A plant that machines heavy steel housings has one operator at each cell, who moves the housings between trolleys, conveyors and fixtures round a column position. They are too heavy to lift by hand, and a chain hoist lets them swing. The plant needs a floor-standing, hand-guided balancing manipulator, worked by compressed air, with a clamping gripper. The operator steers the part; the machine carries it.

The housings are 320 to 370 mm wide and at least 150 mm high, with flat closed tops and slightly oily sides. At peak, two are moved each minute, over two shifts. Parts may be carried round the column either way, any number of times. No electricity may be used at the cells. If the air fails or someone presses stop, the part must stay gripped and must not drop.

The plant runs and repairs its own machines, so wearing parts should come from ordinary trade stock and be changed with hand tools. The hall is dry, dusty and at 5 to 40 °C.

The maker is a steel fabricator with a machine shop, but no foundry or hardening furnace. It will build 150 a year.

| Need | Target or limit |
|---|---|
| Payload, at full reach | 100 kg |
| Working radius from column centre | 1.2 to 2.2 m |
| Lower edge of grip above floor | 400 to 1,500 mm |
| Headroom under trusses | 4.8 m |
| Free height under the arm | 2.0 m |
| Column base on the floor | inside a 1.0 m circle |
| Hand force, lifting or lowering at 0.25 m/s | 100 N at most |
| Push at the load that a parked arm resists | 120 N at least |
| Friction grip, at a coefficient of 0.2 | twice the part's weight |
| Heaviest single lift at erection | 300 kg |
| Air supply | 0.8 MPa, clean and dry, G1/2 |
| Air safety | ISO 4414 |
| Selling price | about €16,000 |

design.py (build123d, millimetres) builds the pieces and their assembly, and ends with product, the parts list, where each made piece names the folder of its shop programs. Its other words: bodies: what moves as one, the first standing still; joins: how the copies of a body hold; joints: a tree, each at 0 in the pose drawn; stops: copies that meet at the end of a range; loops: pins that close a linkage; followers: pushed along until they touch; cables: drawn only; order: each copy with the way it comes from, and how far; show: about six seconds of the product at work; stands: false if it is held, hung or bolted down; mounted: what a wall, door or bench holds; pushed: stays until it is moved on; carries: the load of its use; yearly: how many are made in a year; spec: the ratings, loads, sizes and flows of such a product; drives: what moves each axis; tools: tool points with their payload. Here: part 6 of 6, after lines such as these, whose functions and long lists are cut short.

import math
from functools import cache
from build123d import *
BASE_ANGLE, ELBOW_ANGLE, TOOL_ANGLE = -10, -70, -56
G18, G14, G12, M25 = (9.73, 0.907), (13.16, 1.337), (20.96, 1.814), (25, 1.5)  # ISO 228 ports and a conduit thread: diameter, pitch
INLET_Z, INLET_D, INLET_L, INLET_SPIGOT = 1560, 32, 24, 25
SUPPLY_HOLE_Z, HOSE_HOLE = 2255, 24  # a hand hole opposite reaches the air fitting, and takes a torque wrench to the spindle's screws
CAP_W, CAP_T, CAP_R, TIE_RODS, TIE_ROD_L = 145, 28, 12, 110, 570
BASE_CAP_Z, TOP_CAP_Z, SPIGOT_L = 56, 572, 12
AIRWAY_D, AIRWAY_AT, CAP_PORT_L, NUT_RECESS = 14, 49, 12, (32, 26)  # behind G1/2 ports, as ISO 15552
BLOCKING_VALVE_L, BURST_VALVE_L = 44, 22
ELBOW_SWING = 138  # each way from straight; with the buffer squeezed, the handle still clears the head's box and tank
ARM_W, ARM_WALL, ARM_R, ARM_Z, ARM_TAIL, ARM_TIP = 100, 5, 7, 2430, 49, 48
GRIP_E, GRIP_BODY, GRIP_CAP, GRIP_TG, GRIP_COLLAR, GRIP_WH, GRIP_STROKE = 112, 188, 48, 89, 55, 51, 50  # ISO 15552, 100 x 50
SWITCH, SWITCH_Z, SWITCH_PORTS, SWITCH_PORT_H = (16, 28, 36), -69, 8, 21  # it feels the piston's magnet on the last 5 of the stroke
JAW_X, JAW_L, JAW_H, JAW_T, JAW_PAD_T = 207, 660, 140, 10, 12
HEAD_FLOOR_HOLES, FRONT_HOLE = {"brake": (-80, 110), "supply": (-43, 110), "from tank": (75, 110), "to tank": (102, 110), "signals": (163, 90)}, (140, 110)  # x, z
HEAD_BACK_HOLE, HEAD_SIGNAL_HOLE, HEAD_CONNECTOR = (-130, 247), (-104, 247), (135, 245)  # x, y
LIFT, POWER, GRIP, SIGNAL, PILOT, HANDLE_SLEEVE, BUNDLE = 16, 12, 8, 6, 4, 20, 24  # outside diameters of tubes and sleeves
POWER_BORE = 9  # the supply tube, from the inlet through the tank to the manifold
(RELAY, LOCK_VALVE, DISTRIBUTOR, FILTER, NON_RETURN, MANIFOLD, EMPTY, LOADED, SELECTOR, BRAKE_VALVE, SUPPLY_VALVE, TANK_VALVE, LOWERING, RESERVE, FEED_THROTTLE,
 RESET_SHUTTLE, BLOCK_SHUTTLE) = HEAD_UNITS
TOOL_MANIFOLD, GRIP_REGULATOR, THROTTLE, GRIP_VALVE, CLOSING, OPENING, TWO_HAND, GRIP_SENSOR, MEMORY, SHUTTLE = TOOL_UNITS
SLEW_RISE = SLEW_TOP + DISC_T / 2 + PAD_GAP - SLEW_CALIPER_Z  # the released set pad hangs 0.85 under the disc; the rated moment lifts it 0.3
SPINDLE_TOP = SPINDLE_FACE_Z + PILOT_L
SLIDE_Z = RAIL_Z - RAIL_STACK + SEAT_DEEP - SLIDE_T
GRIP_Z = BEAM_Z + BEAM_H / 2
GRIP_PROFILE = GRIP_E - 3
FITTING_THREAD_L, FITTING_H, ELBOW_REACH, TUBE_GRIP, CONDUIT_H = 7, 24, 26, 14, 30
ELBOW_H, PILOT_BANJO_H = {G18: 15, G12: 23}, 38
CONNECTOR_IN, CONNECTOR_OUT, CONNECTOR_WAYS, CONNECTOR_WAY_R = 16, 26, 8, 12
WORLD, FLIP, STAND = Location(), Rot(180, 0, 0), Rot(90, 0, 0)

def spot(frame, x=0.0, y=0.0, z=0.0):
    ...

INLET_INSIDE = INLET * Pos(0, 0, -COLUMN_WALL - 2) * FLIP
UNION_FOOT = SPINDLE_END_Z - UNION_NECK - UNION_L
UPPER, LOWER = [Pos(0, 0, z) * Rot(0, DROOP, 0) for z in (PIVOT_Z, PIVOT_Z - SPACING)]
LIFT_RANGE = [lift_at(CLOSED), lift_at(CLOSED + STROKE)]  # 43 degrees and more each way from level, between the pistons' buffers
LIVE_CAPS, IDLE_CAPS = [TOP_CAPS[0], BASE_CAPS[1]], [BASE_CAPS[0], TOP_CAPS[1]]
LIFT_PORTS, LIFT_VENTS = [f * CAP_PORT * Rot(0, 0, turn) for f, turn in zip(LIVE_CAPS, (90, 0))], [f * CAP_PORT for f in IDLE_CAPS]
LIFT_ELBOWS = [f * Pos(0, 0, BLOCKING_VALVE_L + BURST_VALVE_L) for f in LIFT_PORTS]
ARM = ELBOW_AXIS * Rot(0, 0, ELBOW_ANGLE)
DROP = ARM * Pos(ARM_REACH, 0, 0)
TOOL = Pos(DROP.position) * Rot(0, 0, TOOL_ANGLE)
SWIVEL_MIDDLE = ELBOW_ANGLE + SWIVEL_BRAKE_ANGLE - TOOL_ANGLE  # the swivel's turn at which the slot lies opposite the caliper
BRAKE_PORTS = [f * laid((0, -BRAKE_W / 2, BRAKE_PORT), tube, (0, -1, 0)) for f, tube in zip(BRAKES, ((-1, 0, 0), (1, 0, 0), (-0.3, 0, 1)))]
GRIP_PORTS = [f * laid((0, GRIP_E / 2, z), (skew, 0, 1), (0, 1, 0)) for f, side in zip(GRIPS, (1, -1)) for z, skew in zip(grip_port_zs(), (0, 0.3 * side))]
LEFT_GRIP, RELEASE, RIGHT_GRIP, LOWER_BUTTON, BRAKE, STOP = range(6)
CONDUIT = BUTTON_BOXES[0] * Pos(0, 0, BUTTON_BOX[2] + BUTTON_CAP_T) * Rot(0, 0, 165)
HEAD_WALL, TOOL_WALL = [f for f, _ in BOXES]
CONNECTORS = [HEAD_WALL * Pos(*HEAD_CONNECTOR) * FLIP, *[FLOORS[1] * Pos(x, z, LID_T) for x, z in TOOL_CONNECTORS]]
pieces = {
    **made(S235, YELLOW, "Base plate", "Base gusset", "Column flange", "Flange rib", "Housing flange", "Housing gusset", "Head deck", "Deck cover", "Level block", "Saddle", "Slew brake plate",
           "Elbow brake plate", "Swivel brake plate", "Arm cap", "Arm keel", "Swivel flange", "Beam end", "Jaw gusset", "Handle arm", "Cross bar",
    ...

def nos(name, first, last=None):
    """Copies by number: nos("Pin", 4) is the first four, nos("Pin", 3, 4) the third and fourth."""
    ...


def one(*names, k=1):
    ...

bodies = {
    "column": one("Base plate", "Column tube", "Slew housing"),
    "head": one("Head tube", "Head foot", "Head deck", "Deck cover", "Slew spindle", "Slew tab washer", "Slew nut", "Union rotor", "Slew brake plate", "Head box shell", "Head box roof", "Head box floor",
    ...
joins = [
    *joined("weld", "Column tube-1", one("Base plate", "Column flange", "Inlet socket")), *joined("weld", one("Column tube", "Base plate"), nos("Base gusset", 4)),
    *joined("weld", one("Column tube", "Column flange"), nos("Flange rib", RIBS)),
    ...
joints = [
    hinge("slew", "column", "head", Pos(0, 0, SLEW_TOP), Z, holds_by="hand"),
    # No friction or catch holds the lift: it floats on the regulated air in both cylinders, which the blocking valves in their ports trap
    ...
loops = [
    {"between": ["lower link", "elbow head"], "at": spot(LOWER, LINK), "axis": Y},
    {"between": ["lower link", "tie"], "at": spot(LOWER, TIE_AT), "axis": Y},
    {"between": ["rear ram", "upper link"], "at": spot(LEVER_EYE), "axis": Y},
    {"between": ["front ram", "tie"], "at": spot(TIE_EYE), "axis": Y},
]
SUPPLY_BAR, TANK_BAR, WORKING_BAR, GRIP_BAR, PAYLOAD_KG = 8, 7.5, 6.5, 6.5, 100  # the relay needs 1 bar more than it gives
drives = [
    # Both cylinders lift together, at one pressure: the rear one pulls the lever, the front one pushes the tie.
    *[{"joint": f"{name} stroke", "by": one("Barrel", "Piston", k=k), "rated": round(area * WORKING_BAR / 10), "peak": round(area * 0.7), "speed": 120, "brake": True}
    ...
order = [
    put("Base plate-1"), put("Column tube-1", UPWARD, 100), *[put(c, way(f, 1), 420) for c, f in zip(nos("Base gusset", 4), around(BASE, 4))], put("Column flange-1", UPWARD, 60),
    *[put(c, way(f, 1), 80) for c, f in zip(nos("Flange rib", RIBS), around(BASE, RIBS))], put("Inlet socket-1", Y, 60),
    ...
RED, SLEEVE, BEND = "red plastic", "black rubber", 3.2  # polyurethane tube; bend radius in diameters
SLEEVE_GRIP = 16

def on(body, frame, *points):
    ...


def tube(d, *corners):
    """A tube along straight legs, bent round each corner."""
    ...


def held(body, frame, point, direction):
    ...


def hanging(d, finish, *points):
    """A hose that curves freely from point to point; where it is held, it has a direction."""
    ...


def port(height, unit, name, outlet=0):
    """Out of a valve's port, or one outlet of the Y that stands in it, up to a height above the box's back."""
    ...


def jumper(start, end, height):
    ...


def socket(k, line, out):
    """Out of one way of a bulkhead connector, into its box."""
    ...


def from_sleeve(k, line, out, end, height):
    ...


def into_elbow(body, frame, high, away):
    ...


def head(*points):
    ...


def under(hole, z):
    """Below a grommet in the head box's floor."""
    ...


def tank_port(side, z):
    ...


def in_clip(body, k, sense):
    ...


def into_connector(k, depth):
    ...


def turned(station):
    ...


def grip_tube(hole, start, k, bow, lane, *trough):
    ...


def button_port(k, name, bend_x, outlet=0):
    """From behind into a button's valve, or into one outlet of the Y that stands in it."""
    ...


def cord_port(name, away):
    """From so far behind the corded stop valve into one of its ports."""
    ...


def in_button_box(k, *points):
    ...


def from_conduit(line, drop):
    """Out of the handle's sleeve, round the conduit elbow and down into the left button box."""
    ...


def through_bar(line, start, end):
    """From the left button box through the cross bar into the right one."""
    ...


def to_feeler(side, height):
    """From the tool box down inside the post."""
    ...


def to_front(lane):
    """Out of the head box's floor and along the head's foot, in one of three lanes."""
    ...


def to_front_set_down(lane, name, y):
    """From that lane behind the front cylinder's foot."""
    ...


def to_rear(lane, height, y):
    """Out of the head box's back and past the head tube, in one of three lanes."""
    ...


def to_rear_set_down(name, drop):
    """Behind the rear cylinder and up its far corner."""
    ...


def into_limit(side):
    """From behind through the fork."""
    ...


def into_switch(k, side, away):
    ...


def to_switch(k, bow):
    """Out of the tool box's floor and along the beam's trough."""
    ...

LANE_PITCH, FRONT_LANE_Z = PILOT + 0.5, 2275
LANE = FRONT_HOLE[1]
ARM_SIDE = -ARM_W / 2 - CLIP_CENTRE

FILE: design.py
# The machine has no electrics. Its rails, all dry air:
#   supply  0.8 MPa, 140 l/min on average: venting inlet valve, reset valve, rotary union, slew spindle, filter regulator (12 x 9 mm).
#           After a loss of supply the reset valve stays shut until its button is pressed
#   tank    0.75 MPa, 20 l behind the non-return valve: manifold (12 x 9 mm); feed throttle, relay (10 mm); pilot regulators, the brakes' reserve valve, tool manifold (6 mm).
#           The feed throttle passes 1500 l/min, which keeps a rise within what the buffers take
#   run     the tank's air behind the stop button's seat: it alone feeds the grip, lower and brake buttons (4 mm).
#           The corded stop valve lies in it, between the two grip buttons
#   lift    0.35 MPa empty, 0.52 MPa loaded: relay, lock valve, distributor (G1/2), then a burst valve and a blocking valve in each cylinder's own port (16 mm)
#   grip    0.65 MPa: grip regulator, throttle, grip valve, distributors, then a piloted check valve in each cylinder's closing port (8 mm)
# Its signals:
#   float   the lower button at rest -> supply valve, open over 0.55 MPa of supply -> tank valve, open over 0.65 MPa at the relay's own manifold
#           -> lock valve and blocking valves open, and the brake valve gives the brakes to the brake button.
#           The tank valve's outlet is throttled, so that the relay's pressure is up before the lift unlocks.
#           Without float the air is shut in the cylinders themselves, and the brake valve sets all three brakes from the reserve
#   close   both grip buttons, held -> two-hand block -> shuttle -> grip valve; if they are let go early, it centres and the jaws stop
#   loaded  both still held, and 0.5 MPa behind the jaws -> grip sensor -> memory valve, which keeps the jaws closed -> feeler valve -> sets the load selector.
#           The selector's outlet is throttled, so that the loaded pressure builds slowly.
#           Its detent keeps the loaded pressure if this signal is lost; only landed or shut resets it, and they overrule loaded
#   shut    both jaw switches in series: the jaws are under 300 apart, and hold nothing
#   lower   the lower button, held -> blocking valves open, lowering valve, throttled to 0.1 m/s, and the first set-down valve's inlet
#   landed  lower -> front set-down valve -> limit valve -> rear set-down valve: under 0.37 MPa inside both cylinders, and the lift is off its own bottom stop,
#           so the part stands on something. Only then the release button gets air
#   open    the release button, with lower held by the other hand -> grip valve, and memory reset: the lift floats again at its empty pressure
#   stop    latches and vents run, and with it float, close, lower, landed and open: cylinders blocked, brakes set, jaws stopped; a gripped part stays gripped.
#           The corded valve does the same: it leaves air only to the left grip button, which closes nothing alone.
#           The inlet valve, in reach from the floor at any height of the lift, also blocks the cylinders and sets the brakes
# A sleeve is drawn as one hose, without its tubes, the tee of the brake line and the plugs of spare ports
cables = [
    tube(POWER, *on("column", INLET_INSIDE, (0, 0, FITTING_H - TUBE_GRIP + 1)), *on("column", WORLD, (0, 0, INLET_Z), (0, 0, UNION_FOOT - 6))),
    tube(POWER, *head((0, 0, SPINDLE_TOP + FITTING_H - TUBE_GRIP + 1), (0, 0, SUPPLY_HOLE_Z), (0, -130, SUPPLY_HOLE_Z)), *under(HEAD_FLOOR_HOLES["supply"], SUPPLY_HOLE_Z), *port(LANE, FILTER, "in")[::-1]),
    tube(POWER, *port(LANE, NON_RETURN, "out"), *under(HEAD_FLOOR_HOLES["to tank"], 2266), *head((120, 0, 2266)), *tank_port(1, 2266)),
    tube(POWER, *port(LANE, MANIFOLD, "in"), *under(HEAD_FLOOR_HOLES["from tank"], 2282), *head((114, -20, 2282), (100, 70, 2282), (0, 125, 2282)), *tank_port(-1, 2282)),
    tube(LIFT, *port(LANE, DISTRIBUTOR, "front"), *under(FRONT_HOLE, 2272), *into_elbow("front barrel", LIFT_ELBOWS[1], ELBOW_H[G12], 108)),
    tube(LIFT, *port(115, DISTRIBUTOR, "rear"), *on("head", HEAD_WALL, (*HEAD_BACK_HOLE, 115), (*HEAD_BACK_HOLE, -271)), *into_elbow("rear barrel", LIFT_ELBOWS[0], ELBOW_H[G12], 130)),
    *[jumper(*run) for run in (
        ((FILTER, "out"), (NON_RETURN, "in"), 93), ((MANIFOLD, "relay"), (FEED_THROTTLE, "in"), 90), ((FEED_THROTTLE, "out"), (RELAY, "in"), 87),
        ((MANIFOLD, "empty"), (EMPTY, "in"), 73), ((MANIFOLD, "loaded"), (LOADED, "in"), 100), ((EMPTY, "out"), (SELECTOR, "rest"), 80), ((LOADED, "out"), (SELECTOR, "on"), 73),
        ((SELECTOR, "out"), (RELAY, "pilot"), 74), ((MANIFOLD, "reserve"), (RESERVE, "in"), 73), ((RESERVE, "out"), (BRAKE_VALVE, "rest"), 73),
        ((FILTER, "sense"), (SUPPLY_VALVE, "pilot"), 77), ((MANIFOLD, "sense"), (TANK_VALVE, "pilot"), 79), ((SUPPLY_VALVE, "out"), (TANK_VALVE, "in"), 69),
        ((TANK_VALVE, "out", 1), (LOCK_VALVE, "pilot", -1), 87), ((LOCK_VALVE, "pilot", 1), (BRAKE_VALVE, "pilot"), 109), ((TANK_VALVE, "out", -1), (BLOCK_SHUTTLE, "a"), 87),
        ((LOWERING, "pilot", -1), (BLOCK_SHUTTLE, "b", 1), 87), ((DISTRIBUTOR, "lower"), (LOWERING, "in"), 73), ((RESET_SHUTTLE, "out"), (SELECTOR, "reset"), 95))],
    *[from_sleeve(0, line, height, end, height) for line, end, height in (
        ("tank", (MANIFOLD, "tool"), 81), ("brake", (BRAKE_VALVE, "on"), 78), ("brakes", (BRAKE_VALVE, "out", 1), 93), ("float", (SUPPLY_VALVE, "in"), 115),
        ("lower", (LOWERING, "pilot", 1), 101), ("landed", (RESET_SHUTTLE, "a", 1), 88), ("loaded", (SELECTOR, "set"), 76), ("shut", (RESET_SHUTTLE, "b"), 68))],
    tube(PILOT, *port(93, BLOCK_SHUTTLE, "out", 1), *to_front(-1), *head((HEAD_FLOOR_HOLES["signals"][0] - LANE_PITCH, 55, FRONT_LANE_Z)),
         *into_elbow("front barrel", LIFT_PORTS[1], BLOCKING_VALVE_L / 2, 88)),
    tube(PILOT, *port(90, BLOCK_SHUTTLE, "out", -1), *to_rear(-1, 90, 95), *head((HEAD_SIGNAL_HOLE[0], 95, 2890)), *into_elbow("rear barrel", LIFT_PORTS[0], BLOCKING_VALVE_L / 2, 190)),
    tube(PILOT, *port(87, BLOCK_SHUTTLE, "b", -1), *to_front(0), *to_front_set_down(0, "in", 86)),
    tube(PILOT, *to_front_set_down(1, "out", 80)[::-1], *to_front(1)[::-1], *on("head", HEAD_WALL, (165, -120, 126), (-20, 255, 126)), *to_rear(1, 73, -60), *head((-124, -40, 2950)), *into_limit(1)),
    tube(PILOT, *into_limit(-1)[::-1], *head((-126, 80, 2950)), *to_rear_set_down("in", 130)),
    tube(PILOT, *port(87, RESET_SHUTTLE, "a", -1), *to_rear(0, 87, 80), *head((HEAD_SIGNAL_HOLE[0], 80, 2920)), *to_rear_set_down("out", 160)),
    tube(SIGNAL, *port(154, BRAKE_VALVE, "out", -1), *on("head", HEAD_WALL, (HEAD_FLOOR_HOLES["brake"][0], -230, LANE)), *under(HEAD_FLOOR_HOLES["brake"], 2270),
         *head((-110, -110, 2240)), *into_elbow("slew caliper", BRAKE_PORTS[0], ELBOW_H[G18], 60)),

    # It is free from the upper link to the outer arm, which gives the elbow its whole swing, and from the arm down to the tool box.
    hanging(BUNDLE, SLEEVE, turned(into_connector(0, SLEEVE_GRIP)), held("head", WORLD, (135, 30, 2850), (0, 1, 0)), held("head", WORLD, (125, 135, 2960), (-0.2, 0, 1)), *head((20, 135, 3220)),
            held("head", WORLD, (-30, 135, 3410), (0, 0, 1)), held("head", WORLD, (80, 115, 3500), (1, -0.45, -0.35)), in_clip("upper link", 0, -1), *on("upper link", UPPER, (600, 0, 80)),
            in_clip("upper link", 1, -1), *on("elbow head", WORLD, (972, 0, 2839), (1135, 0, 2760), (1222, -15, 2665), (1215, -130, 2585)),
            *on("outer arm", ARM, (380, -40, 2512), (520, -72, 2467)), in_clip("outer arm", 2, -1), *on("outer arm", ARM, (950, ARM_SIDE, 2400)), in_clip("outer arm", 3, -1),
            held("outer arm", ARM, (1335, ARM_SIDE, ARM_Z), (1, 0, 0)), held("outer arm", ARM, (1425, -70, 2330), (0, 0, -1)), *on("outer arm", ARM, (1400, -70, 2000), (1363, -70, 1650)),
            *on("gripper", TOOL, (-85, -68, 1490), (-145, -30, 1358), (-228, -45, 1246), (-268, -70, 1095)), held("gripper", TOOL, (-160, -100, 975), (1, -0.15, 0)),
            held("gripper", CONNECTORS[1], (-78, 0, CONNECTOR_OUT + 78), (1, 0, 0)), into_connector(1, 0), into_connector(1, SLEEVE_GRIP)),
    tube(SIGNAL, *on("outer arm", ARM, (640, ARM_SIDE, ARM_Z + 2), (560, ARM_SIDE, ARM_Z - 5)), *into_elbow("outer arm", BRAKE_PORTS[1], ELBOW_H[G18], 200)),
    hanging(SIGNAL, RED, held("outer arm", ARM, (1364, -70, 1660), (0, 0, -1)), *on("outer arm", DROP, (-60, -125, 1590), (50, -135, 1585), (125, -85, 1660)),
            held("outer arm", BRAKE_PORTS[2], (70, 0, ELBOW_H[G18]), (-1, 0, 0)), held("outer arm", BRAKE_PORTS[2], (ELBOW_REACH - TUBE_GRIP + 1, 0, ELBOW_H[G18]), (-1, 0, 0))),

    *[jumper(*run) for run in (
        ((TOOL_MANIFOLD, "regulator"), (GRIP_REGULATOR, "in"), 85), ((TOOL_MANIFOLD, "memory", 1), (MEMORY, "in"), 87), ((GRIP_REGULATOR, "out"), (THROTTLE, "in"), 78),
        ((THROTTLE, "out"), (GRIP_VALVE, "in"), 77), ((GRIP_VALVE, "a"), (CLOSING, "in"), 85), ((GRIP_VALVE, "b"), (OPENING, "in"), 86),
        ((CLOSING, "sense"), (GRIP_SENSOR, "pilot"), 79), ((TWO_HAND, "out", 1), (GRIP_SENSOR, "in"), 90), ((TWO_HAND, "out", -1), (SHUTTLE, "a"), 93),
        ((GRIP_SENSOR, "out"), (MEMORY, "set"), 85), ((MEMORY, "out", 1), (SHUTTLE, "b"), 89), ((SHUTTLE, "out"), (GRIP_VALVE, "close"), 70),
        ((GRIP_VALVE, "open", 1), (MEMORY, "reset"), 94))],
    *[from_sleeve(*run) for run in (
        (1, "tank", 120, (TOOL_MANIFOLD, "in"), 84), (2, "tank", 70, (TOOL_MANIFOLD, "stop"), 82), (2, "left", 40, (TWO_HAND, "left"), 73),
        (2, "right", 30, (TWO_HAND, "right"), 71), (2, "open", 30, (GRIP_VALVE, "open", -1), 91))],
    *[tube(PILOT, *socket(1, line, a), *socket(2, line, b)[::-1]) for line, a, b in (("float", 30, 30), ("lower", 30, 30), ("landed", 36, 30), ("brake", 34, 30))],
    tube(PILOT, *port(89, MEMORY, "out", -1), *to_feeler(1, 89)),
    tube(PILOT, *socket(1, "loaded", 120), *to_feeler(-1, 70)),
    tube(PILOT, *port(101, TOOL_MANIFOLD, "memory", -1), *to_switch(1, (-75, -105))),
    tube(PILOT, *into_switch(1, 1, 290)[::-1], *on("gripper", TOOL, *[(x, 56, GRIP_Z + GRIP_PROFILE / 2 + SWITCH_PORT_H) for x in (-60, 60)]), *into_switch(0, -1, 290)),
    tube(PILOT, *socket(1, "shut", 66), *to_switch(0, (45, -125))),
    grip_tube("a1", (CLOSING, "1"), 3, (-55, -85), (-60, -72), (-160, -60), (-420, -35)), grip_tube("a2", (CLOSING, "2"), 1, (-10, -95), (-20, -76), (60, -76), (130, -60), (420, -35)),
    grip_tube("b1", (OPENING, "1"), 2, (-25, -70), (-15, -56), (-70, -56), (-130, 0)), grip_tube("b2", (OPENING, "2"), 0, (15, -80), (5, -58), (75, -56), (130, 0)),
    *[tube(PILOT, *into_elbow("gripper", GRIP_PORTS[k] * Rot(0, 0, 180), PILOT_BANJO_H, 45)[::-1], *into_elbow("gripper", GRIP_PORTS[k + 1], PILOT_BANJO_H, 45)) for k in (0, 2)],

    hanging(HANDLE_SLEEVE, SLEEVE, turned(into_connector(2, SLEEVE_GRIP)), turned(into_connector(2, 0)), held("gripper", TOOL, (144, -120, 985), (1, -0.22, 0)), held("gripper", TOOL, (210, -135, 1053), (0, 0, 1)),
            held("gripper", TOOL, (210, -135, 1155), (0, 0, 1)), held("gripper", CONDUIT, (80, 0, CONDUIT_H), (-1, 0, 0)), held("gripper", CONDUIT, (24, 0, CONDUIT_H), (-1, 0, 0))),
    *[tube(PILOT, *from_conduit(line, drop), *in_button_box(0, bow), *button_port(*end)) for line, drop, bow, end in (
        ("tank", 8, (-6, -12, 254), (STOP, "in", -1)), ("landed", 22, (-24, -10, 170), (RELEASE, "in", -4)),
        ("left", 10, (-18, 22, 174), (LEFT_GRIP, "out", -2)), ("open", 28, (-20, 4, 160), (RELEASE, "out", -1)))],
    *[tube(PILOT, *from_conduit(line, drop), *in_button_box(0, bow), *through_bar(line, *ends), *in_button_box(1, far_bow), *button_port(*end)) for line, drop, bow, ends, far_bow, end in (
        ("right", 48, (6, -14, 218), (42, 34), (-8, -10, 52), (RIGHT_GRIP, "out", -1)), ("float", 24, (6, 24, 202), (38, 46), (-4, -26, 104), (LOWER_BUTTON, "rest", -7)),
        ("lower", 10, (18, 50, 140), (46, 38), (-14, -14, 106), (LOWER_BUTTON, "out", 1)), ("brake", 12, (-6, 32, 136), (46, 46), (-6, -14, 164), (BRAKE, "out", 0)))],
    tube(PILOT, *button_port(STOP, "out", -1)[::-1], *in_button_box(0, (-32, 10, 138)), *button_port(LEFT_GRIP, "in", -22, -1)),
    tube(PILOT, *button_port(LEFT_GRIP, "in", -20, 1)[::-1], *in_button_box(0, (-30, 12, 54)), *through_bar("run", 24, 36), *in_button_box(1, (-26, -24, 62), (-26, -24, 214)), *cord_port("in", 18)),
    tube(PILOT, *cord_port("out", 16)[::-1], *in_button_box(1, (-26, 17, 205), (-26, 17, 70)), *button_port(RIGHT_GRIP, "in", -24, 1)),
    tube(PILOT, *button_port(RIGHT_GRIP, "in", -24, -1)[::-1], *button_port(LOWER_BUTTON, "in", -26, 1)),
    tube(PILOT, *button_port(LOWER_BUTTON, "in", -31, -1)[::-1], *button_port(BRAKE, "in", -3)),
]

product = {
    "name": "Pneumatic balancing manipulator",
    "yearly": 150,
    "pieces": pieces,
    "bodies": bodies,
    "joins": joins,
    "joints": joints,
    "loops": loops,
    "stops": [{"joint": joint, "at": at, "between": pair} for joint, at, pair in (
        ("lift", LIFT_RANGE[0], ["Piston buffer-3", "Cylinder base-2"]), ("lift", LIFT_RANGE[1], ["Piston buffer-4", "Cylinder head-2"]),
        *[("elbow", side * ELBOW_SWING - ELBOW_ANGLE, one("Elbow buffer", "Elbow plate", k=k)) for k, side in ((1, -1), (2, 1))],
        *[("swivel", SWIVEL_MIDDLE + side * 180, ["Swivel disc-1", "Stop slider-1"]) for side in (-1, 1)],
        ("slew float", 0, one("Brake cylinder", "Slew brake plate")), ("slew float", SLEW_RISE, one("Set pad", "Slew disc")))],
    "followers": [{"joint": "swivel stop", "between": ["Stop slider-1", "Caliper body-3"], "pushed": True},
                  {"joint": "limit", "between": one("Limit plunger", "Lower link tube"), "toward": -1}],
    "drives": drives,
    "tools": [{"on": "Tool post-1", "at": spot(TOOL, z=SLIDE_Z - JAW_H / 2), "payload_kg": PAYLOAD_KG}],
    "cables": cables,
    "order": order,
    "show": [
        {"move": {"near jaw": GRIP_STROKE, "far jaw": GRIP_STROKE}, "seconds": 0.9},
        {"move": {"lift": 50}, "seconds": 1.4},
        {"move": {"slew": 60, "elbow": 50, "swivel": 90}, "seconds": 1.8},
        {"move": {"lift": 15}, "seconds": 1},
        {"move": {"near jaw": 0, "far jaw": 0}, "seconds": 0.9},
        {"move": {"slew": 0, "elbow": 0, "swivel": 0, "lift": 0}, "seconds": 1.6},
    ],
    "carries": [{"on": nos("Jaw plate", 2), "newtons": PAYLOAD_KG * 9.81}],
    "stands": False,
    "mounted": one("Base plate"),  # by eight M20 anchors, which belong to the floor
    "spec": {
        "grams": 550000,
        "mates": [["Inlet valve-1", "G1/2"]],
        "loads": [{"in": barrel, "bar": TANK_BAR} for barrel in nos("Barrel", 2)],
        "flows": [
            {"of": "air", "bar": SUPPLY_BAR, "in": [0, 0, UNION_FOOT - 16], "out": [0, 0, SPINDLE_TOP + FITTING_H - 2], "bore": POWER_BORE},
            *[{"of": "air", "bar": WORKING_BAR, "in": spot(elbow, ELBOW_REACH - 2, 0, ELBOW_H[G12]), "out": spot(cap, AIRWAY_AT, 0, CAP_T + SPIGOT_L + 5), "bore": 11}
              for elbow, cap in zip(LIFT_ELBOWS, LIVE_CAPS)],
        ],
    },
}
